Rehab clinics keep asking us for a walking exoskeleton, to get people with a spinal cord injury or a stroke up and stepping again. The wearer balances on two forearm crutches and a therapist walks behind. The clinic owns the machine, uses it on several patients a day and pays for its own repairs, so its technician should manage with hand tools, and whatever touches skin must come off for washing. Plan on 100 a year.

Wearers weigh up to 100 kg and are 1.60 to 1.85 m tall: hips 370 to 440 mm wide, hip to knee and knee to ankle 380 to 460 mm each. They move over from a wheelchair and their legs can't help. Our physio wants 45 N m sustained and 120 N m in bursts at each hip and knee, at up to 170 degrees a second, with the hip anywhere from 10 degrees back to 110 bent and the knee from straight to 110. If power fails, his legs mustn't fold under him. The therapist may hold him up from behind with 600 N and guide a leg by hand with 200 N. Keep it under 700 mm wide at the largest hips, under 24.4 kg with batteries and both crutches, and no more than 18 mm thick under the shoe. Run it on 48 V, an hour's session per charge, and 1.5 million strides before a drive wears out. It's used indoors, and IEC 60601-1 applies, finger traps included.

We have milling, turning, sheet metal, welding, 3D printing and an assembly room. Outside we can get castings, mouldings, forgings, extrusions, grinding, heat treatment, plating, circuit boards and sewn goods.

---

The wearer's own bones carry his weight to the floor. The machine carries itself, swings his legs and keeps hips and knees from giving way. The load that sizes most pieces is therefore the 120 N m burst. Pushed into the thigh 196 mm below the hip it is 612 N, and into the shin 130 mm below the knee it is 923 N. The other hard case is rolling over the toe with no weight on the crutches.

**120 N m beside a knee, inside 700 mm**

The obvious drive is a motor and reducer on the joint's axis. A 50 mm frameless motor is 44 mm long over its windings, a reducer for 120 N m takes some 40 mm and a brake 32 mm. With hips of 440 mm that already makes 440 + 2 × 116 = 672 mm, before walls, bearings and encoder. So I lay the motor along the limb and let it turn a ball screw, whose nut pulls a crank through two links. The housing is then 36 mm thick: two 3 mm cheeks, 30 mm apart.

The motor gives 1 N m rated and 2.7 N m peak. On a 3 mm lead at 90% efficiency the peak pushes the nut with 2.7 × 2π / 0.003 × 0.9 = 5,090 N, and the rated torque with 1,885 N. The crank pin sits 42 mm from the joint. At the knee the effective lever is 24 mm with the leg straight, 42 mm at 45 degrees and 25 mm at 120. The shortest of these gives 45 and 122 N m; elsewhere the servo boards limit the torque. The longest sets the speed: 2.97 rad/s × 42 mm is 125 mm/s, or 2,500 rpm.

The hip uses the same train, leaning back 30 degrees so that it stands behind the hip, out of the way of the arms. It has its full torque from 10 degrees back to 113 bent, and falls to about 70 N m when folded to 135.

One link takes at most 5,090 / (2 cos 28°) = 2.9 kN. At 5 × 8 mm in 42CrMo4 and 132 mm between pins it buckles at π² × 205,000 × 83.3 / 132² = 9.7 kN. The links' tilt pushes the nut sideways, so the nut block runs on a 9 mm profile rail: 5,090 × tan 19.5° = 1.8 kN at the peak with the hip bent 110 degrees, against the carriage's 2.55 kN. Only a peak with the hip folded beyond 130 degrees would pass that, with up to 2.7 kN, so there the servo boards must hold the motor to 2.5 N m. Each joint turns in two needle bearings of 9.5 kN static, which see about 2.9 kN each from the screw, and an estimated 5 kN when the machine also stands on one leg.

For a power failure, each knee motor has a spring-applied 2 N m brake. It holds 2 × 2π / 0.003 = 4.2 kN at the nut, so at least 97 N m at any knee angle. Brakes at the hips would add 0.63 kg. I left them off: with the knees locked, the wearer keeps his trunk up on the crutches and the therapist's hold. If either slips he folds at the hips, so they must have brakes too.

**Getting in from a wheelchair**

Legs that come off would have to be lifted and unplugged at each transfer, so they swing out instead, by 55 degrees. The pivot lies on the thigh, 92 mm below the hip axis. On the pelvis, a fore-and-aft pivot would only roll a seated thigh about its own length. Below the hip it turns with the thigh, and the thighs spread. A ball lock pin closes it for walking. The crank's tongue is 22 × 22 mm; through its 12 mm pin hole it sees nominally 120,000 / (10 × 22² / 6) = 149 MPa, against a yield of about 500 for 7075. Fatigue at the hole's edge has still to be worked out.

The lengths are set by tubes in slit clamps. The 22 mm thigh tube still overlaps by 67 mm at the longest thigh, and the 18 mm shank tube by 71 mm. A dog-point screw in a groove stops each tube at both ends. The hips move on bars in one channel across the pelvis, each clamped by two M8 screws. An index screw locks the foot straight ahead or 5 or 10 degrees out.

**From ankle to floor**

A driven ankle means two more drives, and mass is already the tightest target. A rigid one makes the wearer vault over his foot. I use two die springs 27 mm from the ankle pin: 2 × 128 N/mm × 27² is 3.3 N m a degree. After 10 degrees, metal lands take the rest. Wearer and machine over the middle of the toe pad make about 1,240 N × 135 mm = 167 N m, which is 364 MPa in the 18 × 12 mm shank tube. At the pad's front edge, 159 mm out, it is 429 MPa. Most strides load it with a good part of that, too much for aluminium over 1.5 million of them, so this tube is 42CrMo4. Annealed, with a yield of about 410 MPa, it would bend. I order it quenched and tempered, with at least 750 MPa, 1.7 times the 429.

The control has to know which foot is loaded. Thin force sensors lie between an 8 mm footplate and the tread, over two rubber pads that are all the foot stands on. The stack is 8 + 4 + 2 + 1.5 = 15.5 mm.

**Making 100 sets**

There are four kinds of drive housing, and 100 of each a year won't pay for casting tools. Housings, cranks, forks and ankle pieces are milled from 7075, which asks for inside corners that a cutter can reach and for pockets open to one side. In each housing and each lid, the bearing seat and dowel holes are machined in one set-up, since the two bearings must line up. Axles and trunnion sleeves are 100Cr6, hardened and ground. The backpack's frame is 3 mm 5052 sheet, cut and bent. Covers are printed in PA12, so vents, screw posts and double curves need no tools. Motors, screws, rails, brakes, connectors, battery packs and crutches are bought.

**Hands, cables and washing**

The hip crank is a closed drum between round cheeks, with no gap over 6.5 mm at any angle. The knee crank closes its own guard in front. Each knee has a bent 12 mm rod outside it for the therapist's hand, and the backpack a rigid frame to hold him by, on four M6 screws. The hand controller rests on that frame, on a coiled cord.

The knee's harness crosses the hip close in front of its axis, and a bow behind the thigh takes up what bending the hip still asks of its length. It is clipped on both sides of the hip. Only a thin sensor cable goes on to the foot.

Each drive is built and wired on the bench with its lid off, then closed and run in. Hip drives slide into the pelvis, then come forks, thighs, knee drives and feet, then harnesses, covers, batteries and pads. For repair a drive unplugs under its battery, with different keys for hip and knee. Cushions, limb pads and wraps pull off hook tape.

**Where it stands against the brief**

- Mass: missed. I estimate 28 kg with crutches against 24.4, although slides, handle, cranks and footplates are already hollowed. The hip brakes make it about 29, and I know no cheap cure: can the clinics live with that?
- Torque and speed: reached by calculation over most of the angles asked, but at the straight knee and at 10 degrees of hip extension with only 1% to spare in bursts and nothing sustained. That assumes 90% for the screw and no friction in the links, so these two ends aren't shown yet. To be tested; if they fall short, the motor must be stronger.
- Width: met, about 625 mm at the widest hips with the feet turned out.
- Sole: met, 15.5 mm under the forefoot and 15.5 + 2 = 17.5 mm at the heel, where the shoe's edge stands on the heel cup's flange. A 3.5 mm flange would make 19 mm. The 2 mm one takes M3 screws, since M4 heads sink 2.2 mm deep. Whether so thin a flange still holds the foot has to be tried.
- Wearer of 100 kg: to be tested, above all the shank tube.
- Body sizes: met; hips 360 to 455, thighs 370 to 475, shanks 375 to 475 mm.
- Power failure: missed at the hips, and to be tested with a therapist at the knees. Each knee brake holds at least 97 N m, which is 1,240 N at 78 mm: enough for one nearly straight leg. For getting up from a chair, between 110 and 10 degrees, its lever is 29 mm or more: 4.2 kN × 29 mm = 122 N m, as much as the drive lifts with. Whether that keeps him from sinking back, the test must show. The hips go free until they have brakes too; four brakes need a larger 24 V supply, and a hand release that lets him down slowly into a seat, since the therapist's 600 N won't carry him. How it does that has to be worked out first, as it decides which brake fits.
- 1.5 million strides: 45 N m on a mean lever of 35 mm is 1.3 kN, so the screw lasts (5 / 1.3)³ = 57 million turns. At 26 turns a stride that is 2.2 million. Turns at 120 N m wear it (120 / 45)³ = 19 times as fast, though, and with more than one of them in 40 it misses the 1.5 million. Their share has to be measured; if it is higher, a bigger screw must go in. Bushes and bearings are to be tested.
- 48 V: met, with 13 cells of 3.7 V in series.
- One hour: two packs hold 480 Wh. To be tested.
- 600 N from behind, 200 N on a leg: the backpack's handle bears it by calculation: 600 N × 224 mm / 4 = 34 N m in its hollowed side makes about 120 MPa, against a yield of 275 for 6061. The rod at the knee sees about 50 MPa, but how its two M4 screws take the twist has to be worked out. Belts and straps are to be tested.
- IEC 60601-1: missed, since the crook behind the knee stays an open V that can trap fingers. A bellows must keep them out of it; how it folds at 125 degrees has to be worked out and tried. The rest is to be tested.
- Transfer and hand tools: provided for, to be tried in a clinic.
- Washing: met, but straps, belts and the back pad have to be unscrewed, and the foam pads at the hips come off only with the caps that they are glued to.

Weak spots: the hip bars bind with a leg hanging on them, so the width is set seated. With a short thigh turned far out and swung out, the knee's motor can meet the hip. Which angles clear has to be worked out, and the fork's stop window, which now allows 30 degrees, narrowed to them before release.

The hip brakes, with their supply and hand release, and the bellows aren't in the model below yet. Next:

1. Hold the release until hip brakes and bellows are in and the fork's stop window is narrowed, and they, the shank tube and the heel cup's flange are tried. If the flange tears, the foot comes loose in mid-stride.
2. Get the buyer's answer on mass.

design.py (build123d, millimetres) builds the pieces and their assembly, and ends with product, the parts list, where each made piece names the folder of its shop programs. Its other words: bodies: what moves as one, the first standing still; joins: how the copies of a body hold; joints: a tree, each at 0 in the pose drawn; stops: copies that meet at the end of a range; loops: pins that close a linkage; couples: gears, screws, belts and cables; followers: pushed along until they touch; springs: their two ends; order: each copy with the way it comes from, and how far; show: about six seconds of the product at work; beside: lies by the product; carries: the load of its use; yearly: how many are made in a year; spec: the ratings, loads, sizes and flows of such a product; drives: what moves each axis; tools: tool points with their payload; balances: it walks, flies, swims or balances; harnesses: wires and cables with their ends, holds and runs, cut to length; tolerances: datums, sizes and fits that matter, by piece. Part 1 of 5:

FILE: design.py
import math
from collections import defaultdict
from dataclasses import dataclass, replace
from functools import cache

from build123d import *


# In every link's frame -y is forward, z is up and +x is the wearer's left. Outlines are corners (a, b, radius).
PX, NX, PY, NY, PZ, NZ = (1, 0, 0), (-1, 0, 0), (0, 1, 0), (0, -1, 0), (0, 0, 1), (0, 0, -1)
BOTH = (1, -1)
SIDE = {1: "left", -1: "right"}

HIP_X = 224  # middle of the trunk to the middle of a hip drive
SWING_Z = 92  # hip axis to the swing-out pin
THIGH, SHANK, ANKLE_H = 440, 440, 85
HIP_WIDTHS, THIGHS, SHANKS = (360, 455), (370, 475), (375, 475)
RANGE = {"hip": (-20, 135), "knee": (0, 125)}
SWING_OUT, ROTATION, ANKLE_TRAVEL = 55, (-5, 30), 10
ADDUCTION = 2  # of the locked leg: the shin cuffs pass with over 20 mm at the narrowest hips and the longest thighs
LEAN = 5  # of the trunk
WEARER_KG, THIGH_SHARE, SHANK_SHARE = 100, 0.1, 0.06  # the drives swing his legs
POSE = {"hip": {1: 11, -1: 13}, "knee": {1: 42, -1: 8}, "ankle": {1: -9.4, -1: 0}}

# ---------------------------------------------------------------- standard sizes
PITCH = {3: 0.5, 4: 0.7, 5: 0.8, 6: 1, 8: 1.25, 22: 1.5}  # M22 is fine
CLEARANCE = {3: 3.4, 4: 4.5, 5: 5.5, 6: 6.6, 8: 9}
FINE_CLEARANCE = {3: 3.2}  # ISO 273 fine: it keeps a head off the wall of a narrow counterbore
CAP_HEAD = {3: 5.5, 4: 7, 5: 8.5, 6: 10, 8: 13}  # ISO 4762
COUNTERBORE = {3: 6.5, 4: 8}  # DIN 974-1, in the printed pieces
BUTTON_HEAD = {3: 5.7, 4: 7.6, 5: 9.5, 6: 10.5}  # ISO 7380
DOG = {6: 4, 8: 5.5}  # ISO 4028
SUNK_HEAD = 2.24  # ISO 10642, in diameters
DRILL_POINT = 0.3  # height of a 118 degree point, in diameters
LEAD_IN = 0.4
EDGE_BREAK = 0.3  # on milled edges that a hand meets; the solids leave it out
SEAT_GRIP, CUP_GRIP, DOWEL_GRIP = 0.016, 0.035, 0.02  # ball bearings sit in N7, drawn cups in R7; m6 dowels are pressed into holes reamed this much under
DOWEL_PLAY, DOWEL_POSITION = 0.03, 0.04  # the piece that slips over them is reamed this much over; the zone that a drive's dowel holes lie in
PCB = 1.6
SAW_D, SLIT = 63, 1.5  # slitting saw of the three clamps

# ---------------------------------------------------------------- drive: origin on the joint's axis x, the screw along z on the -y side
GAP, CHEEK = 30, 3  # between the cheeks, and their thickness
HALF = GAP / 2 + CHEEK
EDGE = 1.5  # round on the housing's outer edges
CHEEK_RELIEF, CHEEK_SKIN = (-74, -37, 52, 183, 6.5), 1.7  # inside both cheeks
LINK_LAND = 8  # runs through each relief along the screw, and keeps the link's eye on its trunnion
FRONT, BACK_WALL, TOP = -87.5, -16, 214
GUARD_R, GUARD_WALL, GUARD_START, PIVOT_R = 55, 3, 96, 24
GUARD_END = {"hip": 93, "knee": 133}  # the knee's stops a finger's 25 mm short of the straight leg
NOSE = [(FRONT, 52, 4), (-78, 44, 4), (-59.4, 39, 6.5)]
BOSS_D, BOSS_X = 44, 23.5
JOINT_BEARING, THRUST_WASHER = (15, 21, 12), (15.2, 28, 1)  # HK 1512: 9.5 kN static, against 5 kN in single stance at peak thrust
HUB_D, HUB_X = 28, GAP / 2 + THRUST_WASHER[2] + JOINT_BEARING[2]
AXLE_D, AXLE_BORE, AXLE_HEAD, AXLE_FLAT = JOINT_BEARING[0] - 0.01, 10, (20, 1.5), (6.7, 6.5)  # the flat: from the axis, length
AXLE_SCREW = {"hip": 312.5, "knee": 270}  # angle of the crank's set screw
HOLDER_D, HOLDER_L = 11, 8  # keeps the encoder's magnet off the steel
HIP_TILT = 30  # the hip drives lean back
SCREW_Y, SCREW_D, SCREW_LEAD = -55, 12, 3
CRANK_R, LINK_L = 42, 132
CRANK_ANGLE = {"hip": 85, "knee": 45}  # of the crank pin, with the limb along -z
CRANK_T, CRANK_W, SECTOR_R, COLLAR_D, COLLAR_X = 18, 26, 50, 19, GAP / 2 - 0.05
DRUM_T, DRUM_RIM = 22, 4
DRUM_FLARE = 20  # its faces are sunk to the knee crank's thickness for the links, but for a wedge of this half angle from collar to tongue
SPOKE_HOLE = (16, 23)  # lightens the spoke of the hip's crank pin: diameter, from the axis
KNEE_DRUM, KNEE_RIM, SECTOR_LIP = 31, 3, 21.5  # a small drum fills the crook of the knee, and a lip keeps its guard shut when it is bent
KNEE_POST, POST_DOWEL = (14.3, 25.3, 25), (0, 18.5)  # the knee's stop, inside that drum: radii, half its angle
LINK_T, LINK_W, LINK_X, LINK_EYE, LINK_BOW = 5, 8, 9.4, 6.5, 2  # the bow clears the crank's collar
EYE_T, EYE_STEP, EYE_ROOT = 3, 20, 1.5  # the trunnion's eye is thinned on its inner face, to lie between nut block and cheek
EYE_X = LINK_X + LINK_T - EYE_T
PIN_D, PIN_END, BUSH_D, BUSH_WALL = 8, 6, 10, 1  # plain pivots run in wrapped bushes
LID_DOWEL = (5, 8)  # they line up the lid's bearing with the housing's, and take the thrust block's load
STOP_PAD = (18, 3, 10)
STOP_AT = {"hip": 32, "knee": 20.3}  # of the two pads, from the axis
RAIL_Y, RAIL_Z, RAIL_L, RAIL_W, RAIL_H, RAIL_SEAT = -79.5, 54, 130, 9, 6.5, 3  # miniature profile rail 9
RAIL_HOLES, RAIL_LEDGE = [RAIL_Z + 5 + 20 * k for k in range(7)], 1.2
CARRIAGE_L, CARRIAGE_W, CARRIAGE_H = 39.9, 20, 10
CARRIAGE_HOLES = [(a * 7.5, b * 8) for a in BOTH for b in BOTH]
BLOCK_X, BLOCK_Y, BLOCK_Z = 11.2, (RAIL_Y + CARRIAGE_H - SCREW_Y, 17), (-13, 22)  # nut block about its trunnions
TRUNNION_D, TRUNNION_CHAMFER, JOURNAL_D, TRUNNION_EYE = 13, 0.3, 16, 12  # a hardened sleeve on each trunnion is the journal
NUT_D, NUT_L, NUT_FLANGE = 20, 26, (22, 35, 5)
NUT_HOLES = [(a * 6.75, b * 11.7) for a in BOTH for b in BOTH]
MOUNT_Z, MOUNT_BACK = 194, -30.5
MOUNT_SCREWS, MOUNT_DOWELS = ([(SCREW_Y + a * 19.5, z) for a in BOTH] for z in (207.5, 199))
THRUST_BEARING, THRUST_Z, THRUST_HOLE = (10, 26, 8), 199.5, 21  # a pair of 7000 A, whose upper ring pilots the motor can
SHIM_T, NIP = 0.5, 0.03  # the shim is picked so much thicker than its gap, so that the can preloads the pair
SCREW_STEPS = [(SCREW_D, 68, THRUST_Z - 3), (14, THRUST_Z - 3, THRUST_Z), (THRUST_BEARING[0], THRUST_Z, 221.5), (8, 221.5, 232)]
COUPLING_D, COUPLING_PIN, COUPLING_Z = 16, 3, 226.5  # a cross pin joins rotor and screw
CAN_D, CAN_FLOOR, CAN_TOP, CAN_ROOM, CAN_WINDOW = 54, 220, 283, 48.5, 10
LEAD_Y, LEAD_HOLE = 20.5, 6.5  # the stator's leads pass the can's floor
CAN_SCREWS = [(a * 10.5, b * 13) for a in BOTH for b in BOTH]
STATOR_D, STATOR_BORE, STATOR_L, STATOR_Z, WINDING = 50, 35, 36, 233, 4  # frameless motor 50 x 36
ROTOR_D, ROTOR_BORE, ROTOR_L, ROTOR_Z = 33.8, 26, 40, 231
ROTOR_WAIST = (15, ROTOR_Z + 7, ROTOR_Z + ROTOR_L - 7)  # of the shaft, between the two lands that the rotor is bonded to
END_PLATE_Z, END_SCREW_Z, THIRDS = (275, 286), 278.5, (30, 150, 270)
TAIL_BEARING, WAVE_WASHER, WAVE_GAP = (8, 16, 5), (12.8, 15.6, 0.2), 0.9  # a 688 that floats under a wave washer, 1.9 high when free
BRAKE_D, BRAKE_L, BRAKE_PCD, KEY = 50, 32, 42, (2, 2, 8)
KEY_Z, KEY_DEPTH = END_PLATE_Z[1] + 8, 1.2
MOTOR_TOP = {"hip": END_PLATE_Z[1], "knee": END_PLATE_Z[1] + BRAKE_L}
ENCODER_D, ENCODER_HOLES, ENCODER_GAP = 44, 18, 2.2  # board, its screws, magnet to board
MOTOR_SPACER, MAGNET = 5, (6, 3)
JOINT_SPACER, CAP_SPACER, SPACER_STUD = 7, 5, 6  # threaded standoffs clamp the joint encoder's board between them and carry the cap
MAGNET_X = BOSS_X + JOINT_SPACER - ENCODER_GAP
WIRE_ANGLE, WIRE_R, WIRE_HOLE = 17, 76, 11  # where the joint encoder's plug passes the lid
GROMMET, CHEEK_CLIP = {"hip": (-27, 160), "knee": (-25, 112)}, {"hip": (-3, 108), "knee": (8, 120)}  # on the inner cheek
GROMMET_HOLE, MOTOR_PLUG = 14, (-19.5, 184)  # the harness's inner plugs pass the hole; the stator unplugs under the lid
INNER_CLIP = {"hip": (3, -27, 116), "knee": (5, -29, 142)}  # size, and its screw: it keeps the wires from nut block and links
FOOT_CABLE_D, FOOT_CABLE_X, NOZZLE = 3.3, BOSS_X + JOINT_SPACER + 3.3, (11, -25, 50)
CAP_D, CAP_X, CAP_TAIL, CAP_WALL = 50, 40, 17, 2
LID_SCREWS = {"hip": [(-82.3, 62), (-82.3, 118), (-82.3, 170), (20, 28), (-12.5, 118)],
              "knee": [(-82.3, 62), (-82.3, 118), (-82.3, 170), (9, 35.5), (-12.8, 108), (-12.8, 170)]}
LID_DOWELS = {"hip": [(2, 37), (-7, 89)], "knee": [(-11, 48), (-11, 149)]}
COVER_R, COVER_WALL, COVER_Z, COVER_OVER = 31.5, 1.5, 178, 32  # over: the dome above the motor
COVER_NOSE, COVER_BOX, COVER_BLEND = (20, 238), (226, 242), 3.3
DOME_HOLE = (3.5, (8, SCREW_Y))
COVER_HOLLOW = [(0, SECTOR_R + 1.8), (12, SECTOR_R + 5, 30), (COVER_R + 2, SECTOR_R + 17)]  # x and radius: the back of the knee's dome takes the hip at the shortest thigh
COVER_SCREW_Z, COVER_TIE = 190, (-15, 15, 30)  # the tie bar: y from the screw, z above the motor, length
VENTS = [(247, 9.2, 6, 22, 100, 3.4), (211, 7.5, 4, 58, 100, 3.4)]  # first z, pitch, count, angles from the front, width
BRAKE_VENTS = (312, 5, 2, 66, 98, 1.4)
# The motor's 1 and 2.7 N m at 2500 rpm push the nut with 1885 and 5090 N. The ratings are those of a 24 mm lever, which the knee has from 0 to 120 degrees and the hip
# from -10 to 113; in between it rises to 42 mm, and the servo boards limit the torque. Beyond, the hip gives 40 and 108 N m at 120 degrees, 28 and 75 at its ends
RATED_NM, PEAK_NM, JOINT_SPEED = 45, 120, 170

# ---------------------------------------------------------------- hip
HIP_BACK = [(-3, 73, 14), (3, 100, 20), (-9, 146, 30), (-9, TOP, 2)]  # the bay takes the knee motor of the shortest thigh
HIP_EAR, HIP_EAR_T = [(FRONT, 172, 6.5), (-110, 172, 8), (-142, 117, 8)], 18
HIP_EAR_POCKET = [(FRONT, 157, 4.5), (-118, 105, 4.5), (FRONT, 70, 4.5)]  # 12 mm from the row of dowels and screws
DISC_D, DISC_X, DISC_T, DISC_PAD = 86, 32, 4, 4  # the round hip cap
DISC_POSTS = [(-36, 0), (-30, 22)]
TONGUE_W, TONGUE_END, SWING_PIN_D = 22, 10, 10
YOKE_Y = 3.5  # tongue and fork lie so far behind the thigh's axis, clear of the knee's motor
FLANGED_BUSH = {10: (18, 7), 6: (12, 8)}  # bore: flange, length. The flanges at both pins take the hip's torque as a couple
FORK_GAP = TONGUE_W + 2 * BUSH_WALL + 0.06
YOKE_W, YOKE_FLOOR, YOKE_IN, YOKE_END = 40, -16, -22, -60
YOKE_FRONT, YOKE_BACK = YOKE_Y - YOKE_W / 2, YOKE_Y + YOKE_W / 2
YOKE_WEB, YOKE_ROOT = -15, 4.5  # a web on the inner side ties the ears together, and their roots are round
SOCKET_BACK, CLAMP_EAR = 19.5, 15
YOKE_BOSS = -30  # holds the thigh support clear of the turning knee drive
YOKE = [(YOKE_IN, 38, 6), (7, 38, 7), (22, 0, 8), (22, -24, 5.5), (28, -32, 3), (28, YOKE_END, 3), (YOKE_BOSS, YOKE_END, 2), (YOKE_BOSS, -33.5, 2), (YOKE_IN, -33.5, 4.5)]
LOCK_Z, STOP_PIN_D, STOP_PIN_Z = 28, 6, 10  # above the swing-out pin
STOP_SCREW = (8, 10)  # the inward stop, set so that the lock pin slides in
LOCK_PIN_L, LOCK_RECESS, LOCK_SEAT = 42, (10, 3.5), (13, 2)  # the pin's balls catch in the recess, and its collar lies in the seat
YOKE_CLAMP, YOKE_SAW = (21, -49), (37.5, -47)
TURN_STOP_Z, TURN_STOP_SEAT, TURN_STOP_FLOOR = -29, 10.4, -7  # a screw head in a window limits the thigh's rotation
INDEX_Z = {0: -27, 5: -36.5, 10: -46}  # the index screw's holes, by the degrees of toe-out that they lock for walking
INDEX_SCREW = (8, 12)
YOKE_CLIP = (12.8, 12)

# ---------------------------------------------------------------- thigh: from the swing-out pin
TUBE_D, TUBE_WALL, TUBE_TOP, TUBE_L = 22, 4, -21, 215
SLEEVE_BACK, SLEEVE_FLOOR, SLEEVE_BOSS, SLEEVE_EAR, SLEEVE_EAR_Z = 15, 41, 19, 27, 188
SLEEVE_CLAMP, SLEEVE_SAW, THIGH_KEY_Z = (20, 202), (38, 200), 169
KEYWAY, KEY_SCREW_L = (4.1, 2), 10  # for an ISO 4028 dog point
ACCESS_D = 6.5  # to the rail's screws
HANDLE_D, HANDLE_END = 12, 8  # its screws stand this far from its ends
HANDLE = [(-58, 156), (-111, 84, 130), (-105, -8, 44), (-69, -33, 26), (-35, -9)]
SUPPORT_T, SUPPORT_PAD, SUPPORT_Z, PADDLE_TOP = 8, 6, (-130, -78), -22
PADDLE_W, PADDLE_RELIEF = 65.5, 6  # the slot between paddle and band ends in a full round of this radius
SUPPORT_X = YOKE_BOSS - SUPPORT_T / 2
SUPPORT = [(SUPPORT_X, 46), (SUPPORT_X, -27, 68), (-67, -76, 68), (-132, -76)]
SUPPORT_SCREWS = [(a * 8.5, z) for a in BOTH for z in (-39, -54.5)]
THIGH_STRAP = [(-158, -76, 56), (-199, -30, 62), (-196, 46, 62), (-152, 88, 62), (-72, 88, 56)]  # from the support's tip round the thigh
STRAP_T, STRAP_SCREWS, STRAP_LAP = 3, 15, 18  # half the screws' spacing; the fixed end's length
T_NUT, T_BARREL = (12, 1.5), (5.5, 2.5)  # flange and barrel: the limbs' straps unscrew for washing

# ---------------------------------------------------------------- shank: from the knee
JOG = 21  # the shank runs this far inside the knee
KNEE_LEG, LAP_SCREWS, LAP_DOWELS = -110, (-68, -102), (-79, -91)
SHANK_W, SHANK_END, SHANK_FLOOR, SHANK_ROUND, SHANK_BOSS = 26, -284, -112, 4, 17
SHANK_CLIP_Z = -190
CLIP_PAD = [(x, SHANK_CLIP_Z + up, 4.5) for x, up in ((12, 12), (SHANK_BOSS, 7), (SHANK_BOSS, -7), (12, -12))]  # the clip's screw ends blind in it
SHANK_SLEEVE = [(12, -58, 4.5), *CLIP_PAD, (12, -216, 20), (SHANK_BOSS, -232, 20), (SHANK_BOSS, -257, 4.5), (27, -262, 5), (27, SHANK_END, 5), (-12, SHANK_END, 4.5), (-12, -90, 40), (1, -58, 4.5)]
SHANK_CLAMP, SHANK_SAW, SHANK_KEY_Z = (18, -272), (36, -272), -240
ROD_D, ROD_L = 18, 217
ROD_BORE = 12
ARM_Z, ARM_H, ARM_T, ARM_SEAT, BAR_ON_CUFF = -85, 26, 14, 50, (22, 10)  # the bar between the straps: height, thickness
CUFF_SCREWS, CUFF_BAR_END = 45, -120  # above the shell's middle; the bar ends past the shin's crest
CUFF = [(-41, 7), (-41, -26, 40), (-78, -63, 40), (-139, -63, 40), (-174, -30, 40), (-180, 0)]
CUFF_Z, CUFF_H, CUFF_T, CUFF_PAD = -130, 140, 3, 8
CALF_STRAP = [(-183, 15, 20), (-172, 46, 40), (-138, 72, 40), (-76, 72, 40)]  # from the shell's tip round the calf
CALF_STRAP_W, CALF_STRAP_Z = 56, 41  # above and below the shell's middle

# ---------------------------------------------------------------- ankle and foot: from the ankle pin
ANKLE_W, ANKLE_ROOF, ANKLE_DECK, SOCKET = 28, 11, 70, (45, 90)
ANKLE_BODY = [(0, -16, 16), (48, 5, 6), (48, 20, 6), (42, 30, 6.5), (42, ANKLE_DECK, 2), (13, ANKLE_DECK, 3.5), (13, SOCKET[1], 3)]  # the rear half
ANKLE_POCKET = (-13, 13, 17, 35, 6.5)  # in its inner face
ROD_PIN_Z, ANKLE_CLIP_Z = 53, 36  # the pin crosses the rod's end on its neutral axis
SPRING_Y, SPRING_BORE = 27, 20.5
SPRING, SPRING_FITTED, SPRING_RATE = (10, 20, 51), 46, 128  # ISO 10243 die springs: 3.3 N m a degree; softer grades of the same size set the stiffness
SHOE_STEPS = [(SPRING_BORE - 0.2, 0, 3), (SPRING[0] - 0.2, 3, 8)]
ADJUSTER_D, ADJUSTER_KEY, ADJUSTER_DEPTH = 22, 10, 20
ADJUSTER_STEPS = [(ADJUSTER_D, 0, 16), (19.5, 16, 28)]
BRACKET_T, LAND_Y = 12, (38, 48)  # the hard-anodised land lies flat on the roof at the end of the travel, and takes what the springs don't
ANKLE_GAP = BRACKET_T + 0.3
SHOULDER_Z, LAND_Z = ((ANKLE_ROOF - y * math.sin(math.radians(ANKLE_TRAVEL))) / math.cos(math.radians(ANKLE_TRAVEL)) for y in LAND_Y)
CROWN_R, CROWN_SLOPE = 20, 20  # the springs' shoes ride on two crowns
CROWN_Z = SHOULDER_Z + (LAND_Y[0] - SPRING_Y) * math.tan(math.radians(CROWN_SLOPE))
SOLE_PAD_T, TREAD_T, MIDSOLE_T, PLATE_T = 1.5, 2, 4, 8
SOLE_PAD = (104, 48)  # the foot stands on two pads as wide as a shoe, so its whole load passes the sensors over them
TREAD_Z = SOLE_PAD_T - ANKLE_H
PLATE_Z = TREAD_Z + TREAD_T + MIDSOLE_T + PLATE_T
BRACKET = [(0, ANKLE_ROOF, 16), (2 * SPRING_Y - LAND_Y[0], SHOULDER_Z, 6.5), (SPRING_Y, CROWN_Z, CROWN_R), (LAND_Y[0], SHOULDER_Z), (LAND_Y[1], LAND_Z, 1), (LAND_Y[1], -6, 8),
           (22, -24, 20), (44, -62, 10), (44, PLATE_Z, 1)]  # the rear half
BRACKET_POCKET = [(12, -16, 6.5), (31, -50, 6.5)]  # in its inner face
BRACKET_SCREWS = (-36, -12, 12, 36)
FOOT_X = -74
SOLE = [(-17, 80, 26), (-16, 47, 6.5), (30, 44, 20), (30, -44, 20), (-14, -88, 40), (-14, -140, 90), (-48, -205, 45), (-114, -205, 38), (-133, -125, 110), (-132, 80, 54)]
SOLE_WINDOW = (9, 24, -15, 15)
PLATE_SKIN, CUP_SCREW_Y = 2, (-84, -22, 14)
PLATE_BOSSES = [(x, y + dy, 4.5) for y in CUP_SCREW_Y for x, dy in ((-126, -5), (-112, -5), (-112, 5), (-126, 5))]  # for the heel cup's inner screws
PLATE_POCKETS = [[(-27, -156, 4.5), (-50, -201, 40), (-111, -201, 33), (-121, -156, 4.5)],
                 [(-126, -114, 4.5), *PLATE_BOSSES[:-2], (-112, 17, 4.5), (-39, 17, 4.5), (-50, -28, 30), (-68, -76, 30), (-68, -114, 10)],
                 [(-118, 59, 4.5), (-98, 75, 30), (-30, 75, 12), (-21, 59, 4.5)],
                 [(9, 18, 4.5), (26, 18, 4.5), (26, 41, 12), (9, 41, 4.5)]]
SOLE_PAD_Y, FOOT_SENSOR_D = (38, -135), 40  # heel and toe
FOOT_SENSORS = [(FOOT_X + a * 26, y) for y in SOLE_PAD_Y for a in BOTH]  # each alone bears a step's 1450 N
FOOT_BOARD = [(-122, 60, 21), (-26, 60, 21), (-26, 16, 21), (-64, 16, 1.5), (-64, 8, 1.5), (7, 8, 1.5), (7, 15, 1.5), (24, 15, 1.5), (24, -15, 1.5), (7, -15, 1.5), (7, -8, 1.5), (-64, -8, 1.5),
              (-64, -113, 1.5), (-26, -113, 21), (-26, -157, 21), (-122, -157, 21), (-122, -113, 21), (-84, -113, 1.5), (-84, 16, 1.5), (-122, 16, 21)]
FAIRING, FAIRING_W = [(6, PLATE_Z), (27, PLATE_Z), (27, -52, 14), (16, -30, 4), (6, -30)], 50
FAIRING_SCREWS = [(20.5, -62), (-20.5, -62)]
CUP_W, CUP_T, CUP_Y, CUP_FLANGE, CUP_LEDGE = 112, 4, (-92, 73), 2, 18  # the shoe's edge stands on the flange, 17.5 mm above the floor
CUP_SIDE = [(-93, 0), (-93, 30, 8), (-30, 32, 60), (25, 64, 60), (75, 66), (75, 0)]
CUP_SCREWS = [(FOOT_X + a * (CUP_W / 2 - CUP_T - CUP_LEDGE / 2), y) for a in BOTH for y in CUP_SCREW_Y]  # along the middle of the flange
INSTEP_Y, INSTEP_W, INSTEP_H, INSTEP_SCREW_Z = -58, 58, 92, 19

# ---------------------------------------------------------------- backpack: from the middle of the hip axis
FRAME_X, FRAME_Y, FRAME_Z, FRAME_T, FRAME_BEND = 85, (150, 204), (96, 532), 3, 4
INSIDE_X = FRAME_X - FRAME_T
SLIDE_Y, SLIDE_Z, SLIDE_T, SLIDE_H, SLIDE_IN = 166.5, 62, 18, 50, 8
SLIDE_SCREWS, SLIDE_BOLTS, SLIDE_DOWELS = (22, 52), 7, 18.5
SLIDE_BORE_D, SLIDE_BORE_L, SLIDE_BORE_Z = 14.5, 140, 15.5  # two bores from the inner end lighten the slide
PELVIS_X, PELVIS_Z, PELVIS_BACK, NECK_TOP = 116, (30, 95), 188, 131
NECK_SCREWS = [(y, z) for y in (166, 194) for z in (105, 124)]
BAR_Z, BAR_H, BAR_T, BAR_SCREWS = (268, 492), 34, 10, (-11, 0)
TOP_T, TOP_SKIN, TOP_SCREWS, BUTTONS = 8, 3, (163, 196), [(13, 180), (-13, 180)]
PANEL_Z, PANEL_T, RIB_H, RIB_PITCH, RIBS = (117, 263), 2, 3, 8, 15
PANEL_SCREWS = [(a * 58, 124) for a in BOTH] + [(x, 257) for x in (-66, -22, 22, 66)]
REAR_Z, REAR_Y, REAR_WALL = (263.5, 532), 213, 2.5
BULGE = [(REAR_Y, 70, 362, 44), (228, 57, 384, 26)]  # y, half width, lower edge, corner
BADGE_Z, BADGE_D, PLAQUE_Z = 446, 48, 402
HATCH, BULGE_BLEND = (-55, -39, 444, 466, 1.5), 5  # the seam beside the badge
LABEL_BED = (-24, 24, 191, 202, 3.5)  # on the top plate
REAR_SCREWS = [(a * 44, z) for a in BOTH for z in (277, 436)]
GRIP_Y, GRIP_ROUND = (251, 263), 5  # 38 mm of room for fingers
GRIP = [(90, 514, 24), (94, 400, 300), (88, 262, 24), (0, 272, 260)]  # the left half of the handle frame
GRIP_HOLE = [(66, 490, 12), (70, 400, 280), (65, 288, 14), (0, 297, 240)]
GRIP_CHANNELS = [[(a * 78.5, 488), (a * 82, 400, 290), (a * 77, 290)] for a in BOTH] + [[(62, 277), (0, 284.5, 250), (-62, 277)]]  # in its front face
GRIP_CHANNEL = (11, 9.5)  # width and depth
GRIP_POSTS = [(a * 73, z) for a in BOTH for z in (277, 501)]
PLUG_Y, PLUG_Z = 184, {"knee": 146, "hip": 173}  # each drive unplugs under the battery
PLUG_D, PLUG_L, PLUG_NOSE, SOCKET_IN, SOCKET_OUT = 18, 43, (14, 15), 8, 22  # push-pull connector, size 3B
PLUG_KEYS = {"hip": ("A", 30), "knee": ("B", 60)}  # key code, and the angle between its two keys
DOCK_Y, DOCK_W, DOCK_T, DOCK_Z, SHELF = 175, 38, 9, 208, (52, 18)
DOCK_SCREWS, DOCK_WIRE_Z = (30, 145, 260), -8
LATCH_L, LATCH_W, LATCH_T, LATCH_BARB, LATCH_PLAY = 26, 15, 2.4, 2, 0.6  # a tab over the battery for the paddle behind it
BATTERY, BATTERY_WALL, BATTERY_CHAMFER = (73, 48, 314), 2, 7
BATTERY_PANEL, RECESS = (6, 18, 95, 140, 3.5), 0.5  # sunk into both flanks
DOVETAIL, DOVETAIL_L = (4, (8, -6), 22), BATTERY[2] - BATTERY_WALL  # depth, the neck's edges, foot: its unlike flanks stop a pack that is upside down
DOCK_MOUTH = (14, 4.5)  # its flare: length, so much a side
PACKERS = {"Side packer": (56, 240, 6), "Top packer": (56, 30, 18)}  # foam, squeezed between cells and case
CELL, CELL_ROWS, CELL_FOOT = (18.4, 65), 13, 14  # 18650, 13 in series and 2 in parallel
CONTACT_X, CONTACT = 30, (26, 16, 14)
STANDOFF_L = 10
BOARD_Y = FRAME_Y[0] + STANDOFF_L
BOARD_SIZE = {"Servo board": (72, 84), "Power board": (148, 92), "Main board": (120, 64)}
BOARD_INSET = 4.5
SERVO_X, SERVO_Z, POWER_Z, MAIN_Z = 38, {"knee": 178, "hip": 268}, 364, 450
CORD_Z, CORD_D, STUB = 440, 4, 8  # a jacket ends so far past its clip
COIL_D, COIL_BEND, COIL_TURNS = 14, 28, (28, 22, 48)  # as it hangs: turns down, round the bend, and up
COIL_PLACE = Pos(132, 242, 298) * Rot(0, 0, 45)
WALL_CLIPS = {"cord": (FRAME_Y[1] - 18, CORD_Z - 8), "battery": (FRAME_Y[1] - 24, 300)}  # their screws
RESISTOR, RESISTOR_Z, RESISTOR_SCREWS = (50, 14, 15), 500, [(a * 19.85, a * 10.7) for a in BOTH]  # takes the braking energy
THERMAL_FUSE = (24, 8, 5)  # clipped on the resistor and in series with it

# ---------------------------------------------------------------- sockets: their nets from pin 1 on
BUS_PINS = ("+48V", "+48V", "+24V", "CANH", "GND", "GND", "GND", "CANL")
BUS_SOCKETS = {"left knee": (-13, -38), "left hip": (-42, -38), "right knee": (13, -38), "right hip": (42, -38)}  # on the power board
MOTOR_PINS = ("U", "V", "W", "+24V", "BRAKE")
MOTOR_ENCODER_PINS = ("+3V3", "GND", "ENC_A", "ENC_B", "ENC_I", "ENC_PWM")
JOINT_ENCODER_PINS = ("+3V3", "GND", "SCK", "MISO", "CS", "HEEL", "TOE")
FOOT_PINS = ("+3V3", "GND", "HEEL", "TOE")
MAIN_PINS = ("+5V", "GND", "CANH", "CANL", "HEARTBEAT", "VSENSE", "NTC_L", "NTC_R", "STOP_OK", "DROPPED", "ARM", "DUMP_OK")
KEYPAD_PINS = ("+5V", "GND", "CANH", "CANL")

# ---------------------------------------------------------------- hand controller: its face looks along +z
CONTROLLER = [(-89, 27, 20), (-10, 22, 400), (89, 26, 23), (89, -26, 23), (-10, -21, 400), (-89, -27, 20)]
CONTROLLER_SPLIT, CONTROLLER_H, CONTROLLER_WALL, KEYPAD_Z = 10, 24, 2, 13
CONTROLLER_SCREWS = [(-75, 14), (-75, -14), (29, 13), (64, -14)]
DISPLAY_X, DISPLAY = -20, (80, 25)
KEYS = {"Enter key": [(47, 0, 0)], "Arrow key": [(47, 11.5, 0), (47, -11.5, 180)], "Side key": [(58.5, 0, 0), (35.5, 0, 180)], "Menu key": [(35, -12.5, 0)], "Step key": [(75, 0, 0)]}
TACT, PLUNGER, KEY_TRAVEL = (6, 6, 7), (3.5, 5.5), 1
DISH_H = 3.5  # the rim of the thumb dish stands over the step key
CRADLE_X, CRADLE_AT, CRADLE_TILT, CRADLE_MAGNETS, CRADLE_SCREWS = -16, (GRIP_Y[1] + 4, 526), 45, 22, 34
CRADLE_PEGS, PEG = 35, (6, 4)

# ---------------------------------------------------------------- pads and straps
TAPE_T, TAPE, TAPE_Z, SEAM = 2, (50, 280), 375, (0.8, 0.25)  # a row of stitches: width, depth
HEM = 7  # the binding of a pad is stitched so far from its edge
LINING_T = 1  # low hook-and-loop tape, closed: cushions, limb pads and wraps pull off for washing
PATCHES, SPINE_PATCH_Z, WRAP_PATCH = {"Cushion": 80, "Wrap": 36}, (310, 480), 0.26  # lengths; the wrap's lie so far along its side
PAD_T, BACKING_T, PAD_Z = 10, 2, (28, 530)
PAD_Y = FRAME_Y[0] - TAPE_T - BACKING_T - PAD_T / 2
PAD = [(158, 108), (86, PAD_Y, 40)]  # the left half
WING_TOP = (470, 400)
CUSHIONS = {"Sacral pad": (10, 34, 150), "Lumbar pad": (16, 172, 262)}  # thickness, from, to
QUILTING = (-60, -20, 20, 60)
SPINE_PAD = (8, 92, 268, 520)
FLAP, FLAP_W, FLAP_T = [(FRAME_Y[0] + 0.5, z) for z in (60, -80)], 290, 5
LOOP = (165, 170, 25)
WRAP_T, WRAP_Z, WRAP_H, WRAP_FRONT, WRAP_LAP = 5, 152, 186, -126, 50  # each half runs so far past the middle
BELT_W, BELT_T, BELT_Z, BELT_TAIL = 50, 2, (104, 196), 0.6  # the tail lies on so much of the belt's slant
CLAMP_X, CLAMP, CLAMP_SCREWS = 62, (20, BELT_W, 3), (0, 16)  # bars bolt both belts and the back panel to the frame
SHOULDER_AT, SHOULDER_TURN, SHOULDER_W, SHOULDER_T = (58, 176), 22, 56, 5
SHOULDER = [(-14, FRAME_Z[1] + SHOULDER_T / 2), (40, FRAME_Z[1] + SHOULDER_T / 2, 30), (104, 634, 60), (205, 634, 70), (280, 545, 110), (280, 430)]
PIPING_W, PIPING_T, PIPING_START, KEEPER_W = 9, 3, 142.5, 34
WEBBING_W, WEBBING_T, CHEST_W, CHEST_Z = 25, 1.5, 20, 492
LIFTER_L, SEWN_END, WEBBING_TAIL = 50, 22, 45

# ---------------------------------------------------------------- crutches
CRUTCH_TIP = {1: (613, -368), -1: (-480, -559)}
CRUTCH_TOWARD, CRUTCH_TURN = {1: (334, -250, 918), -1: (-340, -200, 880)}, {1: -20, -1: 56}
CRUTCH_GRIP_Z, CRUTCH_GRIP, FOREARM, FOREARM_ANGLE, ARM_CUFF = 960, (34, 135), 262, -14, (108, 38)
CRUTCH_STEPS = [(19, 30, 470), (27, 470, 492), (22, 492, 590), (28, 590, 604), (25, 604, CRUTCH_GRIP_Z - 22), (34, CRUTCH_GRIP_Z - 22, CRUTCH_GRIP_Z + 22)]
FERRULE = [(0, 0), (24, 0, 9), (24, 24, 6), (20, 30, 4), (21, 40, 8), (14, 78, 3), (9.5, 78), (9.5, 30), (0, 30)]
POD = (44, 40, 62)
CRUTCH_CORD = [(-425, -140, 905), (-460, -135, 830), (-440, -135, 765), (-385, -150, 735), (-335, -190, 775), (-320, -225, 835)]


# ================================================================ features
def polar(angle, out, across=0):
    """(y, z) at an angle from +z toward -y, so far out and so far across toward larger angles."""
    a = math.radians(angle)
    return -out * math.sin(a) - across * math.cos(a), out * math.cos(a) - across * math.sin(a)


def turned(a, b, angle):
    v = Vector(a, b).rotate(Axis.Z, angle)
    return v.X, v.Y


def bow(radius, start, end):
    """Corners that round to one arc about the origin."""
    return [(*polar((start + end) / 2, radius / math.cos(math.radians(end - start) / 2)), radius)]


def rect(a0, a1, b0, b1, radius=0):
    return [(a0, b0, radius), (a1, b0, radius), (a1, b1, radius), (a0, b1, radius)]


def centred(wide, high, radius=0, at=(0, 0)):
    return rect(at[0] - wide / 2, at[0] + wide / 2, at[1] - high / 2, at[1] + high / 2, radius)


def symmetric(half):
    return [*half, *[(-a, *rest) for a, *rest in reversed(half) if a]]


def corner(before, here, after):
    """Where a corner's round starts, its middle, where it ends, and the angle that it turns to the left."""
    p, radius = Vector(here[:2]), here[2] if len(here) > 2 else 0
    into, onward = (p - Vector(before[:2])).normalized(), (Vector(after[:2]) - p).normalized()
    turn = math.atan2(into.cross(onward).Z, into.dot(onward))
    if not radius or abs(turn) < 1e-6:
        return p, p, p, turn
    reach = radius * math.tan(abs(turn) / 2)
    return p - into * reach, p + (onward - into).normalized() * (math.hypot(radius, reach) - radius), p + onward * reach, turn


def outline(corners):
    """The face inside a polygon with rounded corners."""
    if isinstance(corners, Face):
        return corners
    rounds = [corner(corners[k - 1], c, corners[(k + 1) % len(corners)]) for k, c in enumerate(corners)]
    edges = []
    for (start, middle, end, _), following in zip(rounds, rounds[1:] + rounds[:1]):
        if (end - start).length > 1e-6:
            edges.append(Edge.make_three_point_arc(start, middle, end))
        if (following[0] - end).length > 1e-6:
            edges.append(Edge.make_line(end, following[0]))
    return Face(Wire(edges))


def inset(corners, by):
    """The same outline, so much smaller all round."""
    turns = [corner(corners[k - 1], c, corners[(k + 1) % len(corners)])[3] for k, c in enumerate(corners)]
    return shifted([corners[-1], *corners, corners[0]], math.copysign(1, sum(turns)) * by)[1:-1]


def shifted(path, by):
    """A path of corners, moved to its left."""
    lefts = [Vector(PZ).cross((Vector(b[:2]) - Vector(a[:2])).normalized()) for a, b in zip(path, path[1:])]
    moved = []
    for point, a, b in zip(path, lefts[:1] + lefts, lefts + lefts[-1:]):
        p, radius = Vector(point[:2]) + (a + b) * (by / (1 + a.dot(b))), point[2] if len(point) > 2 else 0
        moved.append((p.X, p.Y, radius and max(radius - math.copysign(1, a.cross(b).Z) * by, 0)))
    return moved


def pierced(corners, windows):
    return Face(outline(corners).outer_wire(), [outline(window).outer_wire() for window in windows])


def disc(d, at=(0, 0)):
    return Face(Wire.make_circle(d / 2, Plane((*at, 0))))


def ring_sector(inner, outer, start, end, wider, radius):
    """Part of a ring between two angles, so much longer at each end, with round corners."""
    fan = outline([polar(start, 1, -wider), polar(start, 2 * outer, -wider), polar((start + end) / 2, 2 * outer), polar(end, 2 * outer, wider), polar(end, 1, wider)])
    face = ((fan & disc(2 * outer)) - disc(2 * inner)).face()
    return face.fillet_2d(radius, face.vertices())


def pad(plane, shape, start, end, mode=Mode.ADD):
    """Extrudes an outline, or a list of faces, between two heights over a plane."""
    faces = shape if isinstance(shape, list) and isinstance(shape[0], Face) else [outline(shape)]
    return extrude([plane.offset(start) * face for face in faces], end - start, dir=plane.z_dir, mode=mode)


def pocket(plane, shape, start, end):
    return pad(plane, shape, start, end, Mode.SUBTRACT)


def spin(profile, mode=Mode.ADD, at=(0, 0)):
    """Revolves (radius, z) corners about an upright axis."""
    return revolve(Pos(*at) * (Plane.YZ * outline(profile)), Axis((*at, 0), PZ), mode=mode)


def rim(builder, axis, at):
    """The outer edges of the flat faces at one height along an axis."""
    return [e for f in builder.faces().filter_by(axis) if abs(f.center().dot(axis.direction) - at) < 1e-3 for e in f.outer_wire().edges()]


def stepped(steps, inside=False):
    """The (radius, z) line of (diameter, from, to) steps, with a lead-in on each edge that stands out."""
    way, line = -1 if inside else 1, []
    for k, (d, z0, z1) in enumerate(steps):
        for z, other, along in ((z0, k - 1, 1), (z1, k + 1, -1)):
            proud = d and (other not in range(len(steps)) or way * (d - steps[other][0]) > 3 * LEAD_IN)
            line += [(d / 2 - way * LEAD_IN, z), (d / 2, z + along * LEAD_IN)][::along] if proud else [(d / 2, z)]
    return line


def shaft(outside, inside=None):
    """Revolves steps, and gives the two lines of the profile."""
    lines = stepped(outside), stepped(inside or [(0, outside[0][1], outside[-1][2])], True)
    spin(lines[0] + lines[1][::-1])
    return lines


@dataclass(frozen=True)
class Bore:
    """A hole from its mouth along a way. size is the thread's for tapped, sunk and recessed holes, else the diameter."""
    kind: str  # plain, reamed, tapped, sunk or recessed
    at: tuple
    way: tuple
    size: float
    depth: float
    blind: bool = False
    head: float = 0  # depth of the recess
    printed: bool = False
    fine: bool = False  # a screw's hole of the fine series

    @property
    def drill(self):
        if self.kind == "tapped":
            return self.size - PITCH[self.size]
        if self.kind == "reamed":
            return math.ceil(10 * self.size - 2) / 10  # the stock drill that leaves the reamer 0.2 at most
        return self.size if self.kind == "plain" else (FINE_CLEARANCE if self.fine else CLEARANCE)[self.size]

    @property
    def drilled(self):
        return self.depth + self.blind * {"tapped": 3 * PITCH.get(self.size, 0), "reamed": 0.8}.get(self.kind, 0)

    @property
    def mouth(self):
        recess = COUNTERBORE[self.size] if self.printed else CAP_HEAD.get(self.size, 0) + 0.1 * self.size
        return {"sunk": SUNK_HEAD * self.size, "reamed": self.size + 2 * LEAD_IN, "recessed": recess}.get(self.kind, 0)

    @property
    def place(self):
        return Plane(self.at, z_dir=-Vector(self.way)).location

    @property
    def seat(self):
        """Where a screw or pin stands in it, with z out of the hole."""
        return self.place * Pos(0, 0, -self.head)

    def profile(self):
        r, mouth = (self.size if self.kind in ("tapped", "reamed") else self.drill) / 2, self.mouth / 2
        line = [(mouth, 0), (mouth, -self.head), (r, -self.head)] if self.head else [(mouth, 0), (r, r - mouth)] if mouth else [(r, 0)]
        line.append((r, -self.depth))
        if self.drilled > self.depth:
            line += [(self.drill / 2, -self.depth), (self.drill / 2, -self.drilled)]
        return [(0, 0.05), (line[0][0], 0.05), *line, (0, -self.drilled - DRILL_POINT * self.drill * self.blind)]


def tapped(at, way, size, depth, blind=True):
    return Bore("tapped", at, way, size, depth, blind)


def clear(at, way, size, depth):
    return Bore("plain", at, way, CLEARANCE[size], depth)


def finished(builder, holes=(), slit=None, **notes):
    """Drills the holes and saws the slit (its middle plane). The piece keeps them, and its shape without them, for the shop."""
    blank = builder.part
    cutters = [h.place * Solid.revolve(Plane.XZ * outline(h.profile()), 360, Axis.Z) for h in holes]
    if cutters:
        add(cutters, mode=Mode.SUBTRACT)
    if slit:
        pocket(slit, disc(SAW_D), -SLIT / 2, SLIT / 2)
    piece = Part(builder.part.wrapped)
    piece.notes = {"blank": blank, "holes": list(holes), "slit": slit, **notes}
    return piece


def other_hand(piece):
    """The piece mirrored in x, with its notes."""
    flip = lambda v: (-tuple(v)[0], *tuple(v)[1:])
    other, notes = mirror(Part(piece.wrapped), Plane.YZ), dict(piece.notes)
    notes["blank"] = mirror(notes["blank"], Plane.YZ)
    notes["slit"] = notes["slit"] and Plane(flip(notes["slit"].origin), z_dir=notes["slit"].z_dir)
    for key in {"holes", "seats"} & set(notes):
        notes[key] = [replace(h, at=flip(h.at), way=flip(h.way)) for h in notes[key]]
    other.notes = notes
    return other

def band(path, thick, low, high, end_round=0, flats=None, mode=Mode.ADD):
    """A strip standing on a path in XY, from low to high. flats gives some of its straights an outline of their own, as a function of
    their length. Returns its straights (plane, length, outline) and bends (middle radius, degrees to the right, low, high)."""
    rounds = [corner(*path[k - 1:k + 2]) for k in range(1, len(path) - 1)]
    ends = [Vector(path[0][:2]), *[p for r in rounds for p in (r[0], r[2])], Vector(path[-1][:2])]
    straights, solids = [], []
    for k, (a, b) in enumerate(zip(ends[::2], ends[1::2])):
        length = (b - a).length
        first, last = (min(end_round, math.floor(length)) * (k == end) for end in (0, len(rounds)))
        shape = flats[k](length) if k in (flats or {}) else [(0, low, first), (length, low, last), (length, high, last), (0, high, first)]
        plane = Plane(a, x_dir=b - a, z_dir=(b - a).cross(Vector(PZ)))
        straights.append((plane, length, outline(shape)))
        solids.append(Solid.extrude(plane.offset(-thick / 2) * outline(shape), plane.z_dir * thick))
    sides = [shifted(path, a * thick / 2) for a in BOTH]
    for k in range(1, len(path) - 1):
        left, right = (corner(*side[k - 1:k + 2])[:3] for side in sides)
        wire = Wire([Edge.make_three_point_arc(*left), Edge.make_line(left[2], right[2]), Edge.make_three_point_arc(*right), Edge.make_line(right[0], left[0])])
        solids.append(Solid.extrude(Pos(0, 0, low) * Face(wire), (0, 0, high - low)))
    add(solids, mode=mode)
    return {"thick": thick, "straights": straights, "bends": [(p[2], -math.degrees(r[3]), low, high) for p, r in zip(path[1:], rounds)]}


def hem(face):
    """The row of stitches inside a panel's edge."""
    outer, inner = (face.outer_wire().offset_2d(a * SEAM[0] / 2 - HEM) for a in BOTH)
    return Face(outer, [inner])


def strip(path, thick, low, high, end_round=0, flats=None, holes=(), seams=(), quilting=(), hemmed=()):
    """Rows of stitches on its right-hand face: seams along it at their heights, quilting across it, so far from its middle, and hems round some of its straights."""
    with BuildPart() as part:
        sheet = band(path, thick, low, high, end_round, flats)
        for z in seams:
            band(shifted(path, -thick / 2), 2 * SEAM[1], z - SEAM[0] / 2, z + SEAM[0] / 2, mode=Mode.SUBTRACT)
        middle, length, _ = sheet["straights"][len(path) // 2 - 1]
        for x in quilting:
            pocket(middle, centred(SEAM[0], high - low, at=(length / 2 + x, (low + high) / 2)), thick / 2 - SEAM[1], thick / 2)
        for plane, _, face in (sheet["straights"][k] for k in hemmed):
            pocket(plane, hem(face), thick / 2 - SEAM[1], thick / 2)
        return finished(part, holes, sheet=sheet, seams=seams, quilting=quilting, hemmed=hemmed)


def blanked(shape, thick, holes=(), windows=()):
    """A flat piece on z = 0."""
    with BuildPart() as part:
        pad(Plane.XY, shape, 0, thick)
        for window in windows:
            pocket(Plane.XY, window, 0, thick)
        return finished(part, holes)


# ================================================================ the drive that hips and knees share
def limb_angle(joint, flexion):
    """How far the crank is turned in the drive's frame."""
    return flexion - HIP_TILT * (joint == "hip")


def nut_height(joint, flexion):
    y, z = polar(CRANK_ANGLE[joint] + limb_angle(joint, flexion), CRANK_R)
    return z + math.sqrt(LINK_L ** 2 - (y - SCREW_Y) ** 2)


def stop_angles(joint):
    """Of the crank arm at full extension, and of the limb at full flexion."""
    return CRANK_ANGLE[joint] + limb_angle(joint, RANGE[joint][0]), 180 + limb_angle(joint, RANGE[joint][1])


def housing_outline(joint, ears=True):
    end, r = GUARD_END[joint], SECTOR_R + 1
    guard = [*bow(GUARD_R, GUARD_START, end) * (end > GUARD_START), (*polar(end, GUARD_R, 5), 2), (*polar(end + 14, r, -5.5), 4.5)]
    if joint == "hip":
        cheek = [*bow(r, end + 14, 230), *bow(r, 230, 345), (*polar(345, r, 12), 8.5)]
        return [(FRONT, TOP, 2), *([*HIP_EAR, *NOSE[1:]] if ears else NOSE), *guard, *cheek, *HIP_BACK]
    back = SLEEVE_EAR if ears else BACK_WALL + 4
    boss = [(SLEEVE_BACK, 146, 9), (SLEEVE_BOSS, 153, 6), (SLEEVE_BOSS, SLEEVE_EAR_Z, 4.5)] if ears else [(SLEEVE_BACK, SLEEVE_EAR_Z - 6, 4.5)]
    return [(FRONT, TOP, 2), *NOSE, *guard, (*polar(end + 14, r, 12), 5), *bow(PIVOT_R, end + 90, 283), (SLEEVE_BACK, 41.7, 30), *boss, (back, SLEEVE_EAR_Z, 3 if ears else 4.5), (back, TOP, 3)]


def stop_wedge(joint):
    """The wedge above the axle. The hip's flanks are its two end stops."""
    extended, flexed = stop_angles(joint)
    flank = CRANK_W / 2 + STOP_PAD[1]
    to_wall = (flank * math.cos(math.radians(extended)) - BACK_WALL) / math.sin(math.radians(extended))
    tip = polar((extended + flexed - 360) / 2, flank / math.sin(math.radians(extended - flexed + 360) / 2))
    return [polar(flexed, 70, flank), (*tip, 3), (*polar(extended, to_wall, -flank), 1)]


def stop_pad_places(joint):
    """For extension and for flexion, on the face that the crank meets."""
    angles, off = (stop_angles(joint), CRANK_W / 2) if joint == "hip" else ([a * KNEE_POST[2] for a in BOTH], -STOP_PAD[1])
    return [facing((0, *polar(angle, STOP_AT[joint], -a * off)), (0, *polar(angle, 0, -a)), PX) for angle, a in zip(angles, BOTH)]


def housing_dowels(joint):
    return LID_DOWELS[joint] + [POST_DOWEL] * (joint == "knee")


def housing_room(joint, ledge=0):
    """The room for rail, links and crank. The rail is pushed against the ledge. The hip's back wall ends over the drum."""
    rail_end, over = RAIL_Z + RAIL_L, SECTOR_R + 1.5
    front = [(RAIL_Y, rail_end + 8, 10), (RAIL_Y + ledge, rail_end)] * bool(ledge)
    back = [(70, over + 70), (0, over, 1), (BACK_WALL, over, 1)] if joint == "hip" else [(70, over), (SLEEVE_BACK, over), (SLEEVE_BACK, 0), *stop_wedge(joint)[1:]]
    return [(RAIL_Y, TOP + 10), *front, (RAIL_Y + ledge, 48 - ledge / 4, 4.5), (-56.7, 42.3, 2), *bow(GUARD_R - GUARD_WALL, GUARD_START, 180), (70, GUARD_WALL - GUARD_R), *back, (BACK_WALL, TOP + 10)]


def bearing_boss(side):
    """The boss outside a cheek, with the seats of a thrust washer and a needle bearing."""
    (_, d, wide), floor = JOINT_BEARING, HUB_X - JOINT_BEARING[2]
    pad(Plane.YZ, disc(BOSS_D), side * HALF, side * BOSS_X)
    pad(Plane.YZ, disc(HUB_D), side * BOSS_X, side * HUB_X)
    pocket(Plane.YZ, disc(THRUST_WASHER[1] + 0.2), side * GAP / 2, side * floor)
    seat = Bore("reamed", (side * floor, 0, 0), (side, 0, 0), d - CUP_GRIP, wide)
    revolve(seat.seat * (Plane.XZ * outline(seat.profile())), Axis.X, mode=Mode.SUBTRACT)
    return seat


def dowel_holes(side, points, deep=0):
    """From a cheek's inner face: blind where the dowels are pressed in, or out through the cheek."""
    if deep:
        return [Bore("reamed", (side * GAP / 2, y, z), (-side, 0, 0), LID_DOWEL[0] - DOWEL_GRIP, deep, True) for y, z in points]
    return [Bore("reamed", (side * GAP / 2, y, z), (side, 0, 0), LID_DOWEL[0] + DOWEL_PLAY, CHEEK) for y, z in points]


def cheek_reliefs():
    front, back, *rest = CHEEK_RELIEF
    return [outline(rect(front, SCREW_Y - LINK_LAND / 2, *rest)), outline(rect(SCREW_Y + LINK_LAND / 2, back, *rest))]


def cheek_holes(side):
    return [Bore("sunk", (side * HALF, y, z), (-side, 0, 0), 4, CHEEK) for y, z in MOUNT_SCREWS] + [tapped((side * HALF, SCREW_Y, COVER_SCREW_Z), (-side, 0, 0), 3, CHEEK, False)]


def lid_holes(joint):
    return [Bore("sunk", (HALF, y, z), NX, 3, CHEEK) for y, z in LID_SCREWS[joint]]


def on_hip_ear(up):
    """(y, z) in the hip drive's frame of a point on the width slide's end."""
    y, z = turned(SLIDE_Y, SLIDE_Z + up, HIP_TILT)
    return -y, z


@cache
def make_housing(joint):
    """A tray, open toward +x. The knee's holds the sleeve for the thigh tube; the hip's has the ear for the width slide."""
    with BuildPart() as housing:
        pad(Plane.YZ, housing_outline(joint), -HALF, GAP / 2)
        fillet(rim(housing, Axis.X, -HALF), EDGE)
        pocket(Plane.YZ, housing_room(joint, RAIL_LEDGE), -GAP / 2, GAP / 2)
        pocket(Plane.YZ, housing_room(joint), -RAIL_W / 2, GAP / 2)
        pocket(Plane.YZ, cheek_reliefs(), CHEEK_SKIN - HALF, -GAP / 2)
        if joint == "hip":  # its stops stand inside the drum
            pad(Plane.YZ, (outline([*stop_wedge(joint), (70, 70)]) & disc(2 * (SECTOR_R - DRUM_RIM - 2))).faces(), -GAP / 2, GAP / 2)
        else:
            pocket(Plane.YZ, disc(2 * KNEE_DRUM + 2), -GAP / 2, GAP / 2)
            pad(Plane.YZ, ring_sector(*KNEE_POST[:2], -KNEE_POST[2], KNEE_POST[2], 0, 0.5), -GAP / 2, GAP / 2)
        seat, slit = bearing_boss(-1), None
        holes = cheek_holes(-1) + [tapped((GAP / 2, y, z), NX, 3, 6) for y, z in LID_SCREWS[joint]] + dowel_holes(1, housing_dowels(joint), 5.5)
        holes += [Bore("reamed", (-HALF, y, z), PX, LID_DOWEL[0] + DOWEL_PLAY, CHEEK) for y, z in MOUNT_DOWELS]
        holes += [Bore("plain", (-HALF, *GROMMET[joint]), PX, GROMMET_HOLE, CHEEK), tapped((-HALF, *CHEEK_CLIP[joint]), PX, 3, 5.5), tapped((-HALF, *INNER_CLIP[joint][1:]), PX, 3, CHEEK, False)]
        if joint == "hip":
            pocket(Plane.YZ, [(FRONT, TOP), NOSE[0], (-68.5, 36), (-160, 36), (-160, TOP)], HIP_EAR_T - HALF, GAP / 2)
            pocket(Plane.YZ, HIP_EAR_POCKET, CHEEK + 1 - HALF, GAP / 2)
            holes += [Bore("recessed", (HIP_EAR_T - HALF, *on_hip_ear(a * SLIDE_BOLTS)), NX, 6, HIP_EAR_T, head=6) for a in BOTH]
            holes += [Bore("reamed", (-HALF, *on_hip_ear(a * SLIDE_DOWELS)), PX, PIN_D - DOWEL_GRIP, 11, True) for a in BOTH]
            holes += [tapped((-HALF, y, z), PX, 3, CHEEK, False) for y, z in DISC_POSTS]
        else:
            slit = Plane((0, *SLEEVE_SAW), z_dir=PX)
            holes += [clear((GAP / 2, *SLEEVE_CLAMP), NX, 6, GAP / 2), tapped((-HALF, *SLEEVE_CLAMP), PX, 6, HALF, False), tapped((0, SLEEVE_BOSS, THIGH_KEY_Z), NY, 6, 9, False)]
        backs = [(outline(housing_outline(joint)) & outline(centred(100, ACCESS_D, at=(0, z)))).bounding_box().max.X for z in RAIL_HOLES]
        holes += [Bore("plain", (0, y, z), NY, ACCESS_D, y - BACK_WALL) for y, z in zip(backs, RAIL_HOLES)]
        holes += [tapped((0, RAIL_Y, z), NY, 3, 4) for z in RAIL_HOLES]
        if joint == "knee":
            holes.append(Bore("reamed", (0, 0, TOP), NZ, TUBE_D, TOP - SLEEVE_FLOOR, True))
        return finished(housing, holes, slit, seats=[seat])


@cache
def make_lid(joint):
    with BuildPart() as lid:
        pad(Plane.YZ, housing_outline(joint, ears=False), GAP / 2, HALF)
        fillet(rim(lid, Axis.X, HALF), EDGE)
        pocket(Plane.YZ, cheek_reliefs(), GAP / 2, HALF - CHEEK_SKIN)
        seat = bearing_boss(1)
        holes = cheek_holes(1) + lid_holes(joint) + dowel_holes(1, LID_DOWELS[joint] + MOUNT_DOWELS) + [Bore("plain", (HALF, *polar(WIRE_ANGLE, WIRE_R)), NX, WIRE_HOLE, CHEEK)]
        holes += [tapped((BOSS_X, *polar(WIRE_ANGLE, 0, a * ENCODER_HOLES)), NX, 3, BOSS_X - GAP / 2, False) for a in BOTH]
        if joint == "knee":  # feet of the leg handle
            pad(Plane.YZ, [disc(HANDLE_D, p) for p in handle_feet()], HALF, BOSS_X)
            holes += [tapped((BOSS_X, *p), NX, 4, BOSS_X - GAP / 2, False) for p in handle_feet()]
            holes.append(Bore("reamed", (GAP / 2, *POST_DOWEL), PX, LID_DOWEL[0] + DOWEL_PLAY, CHEEK + 0.5, True))
        return finished(lid, holes, seats=[seat])


def dowel_tolerances(joint, side, lid):
    """Of a lid or a housing, from the face where they meet, the bearing seat and the far dowel. Each piece's dowel holes are reamed in the set-up that bores its seat."""
    into = 1 if lid else -1
    holes = [[side * (GAP / 2 + into * CHEEK / 2), y, z] for y, z in housing_dowels(joint)]
    face, seat = [side * GAP / 2, (FRONT + RAIL_Y) / 2, RAIL_HOLES[1]], [side * into * (HUB_X - JOINT_BEARING[2] / 2), 0, 0]
    return {"general": "ISO 2768-mK", "datums": [face, seat, holes[1]], "features": [{"at": at, "size": "H7", "position": DOWEL_POSITION} for at in holes]}


def handle_feet():
    ends = [(Vector(end[:2]), Vector(next_[:2])) for end, next_ in (HANDLE[:2], HANDLE[:-3:-1])]
    return [tuple(end + (next_ - end).normalized() * HANDLE_END)[:2] for end, next_ in ends]


def axle_screw_hole(joint):
    y, z = polar(AXLE_SCREW[joint], 1)
    return tapped((0, y * CRANK_W / 2, z * CRANK_W / 2), (0, -y, -z), 5, 7, False)


def spoke_window(start, end, apex):
    """The opening between two spokes of the hip's drum."""
    w, r, middle, lead = CRANK_W / 2, SECTOR_R - DRUM_RIM, (start + end) / 2, 26
    out = (r - w * math.sin(math.radians(lead))) / math.cos(math.radians(lead))
    return [(*polar(start, out, w), 4.5), *bow(r, start + lead, middle), *bow(r, middle, end - lead), (*polar(end, out, -w), 4.5), (*polar(middle, w / math.sin(math.radians(middle - start))), apex)]


def tongue_pins():
    """Diameter and z of the swing-out pin and of the lock pin."""
    return (SWING_PIN_D, -SWING_Z), (STOP_PIN_D, LOCK_Z - SWING_Z)
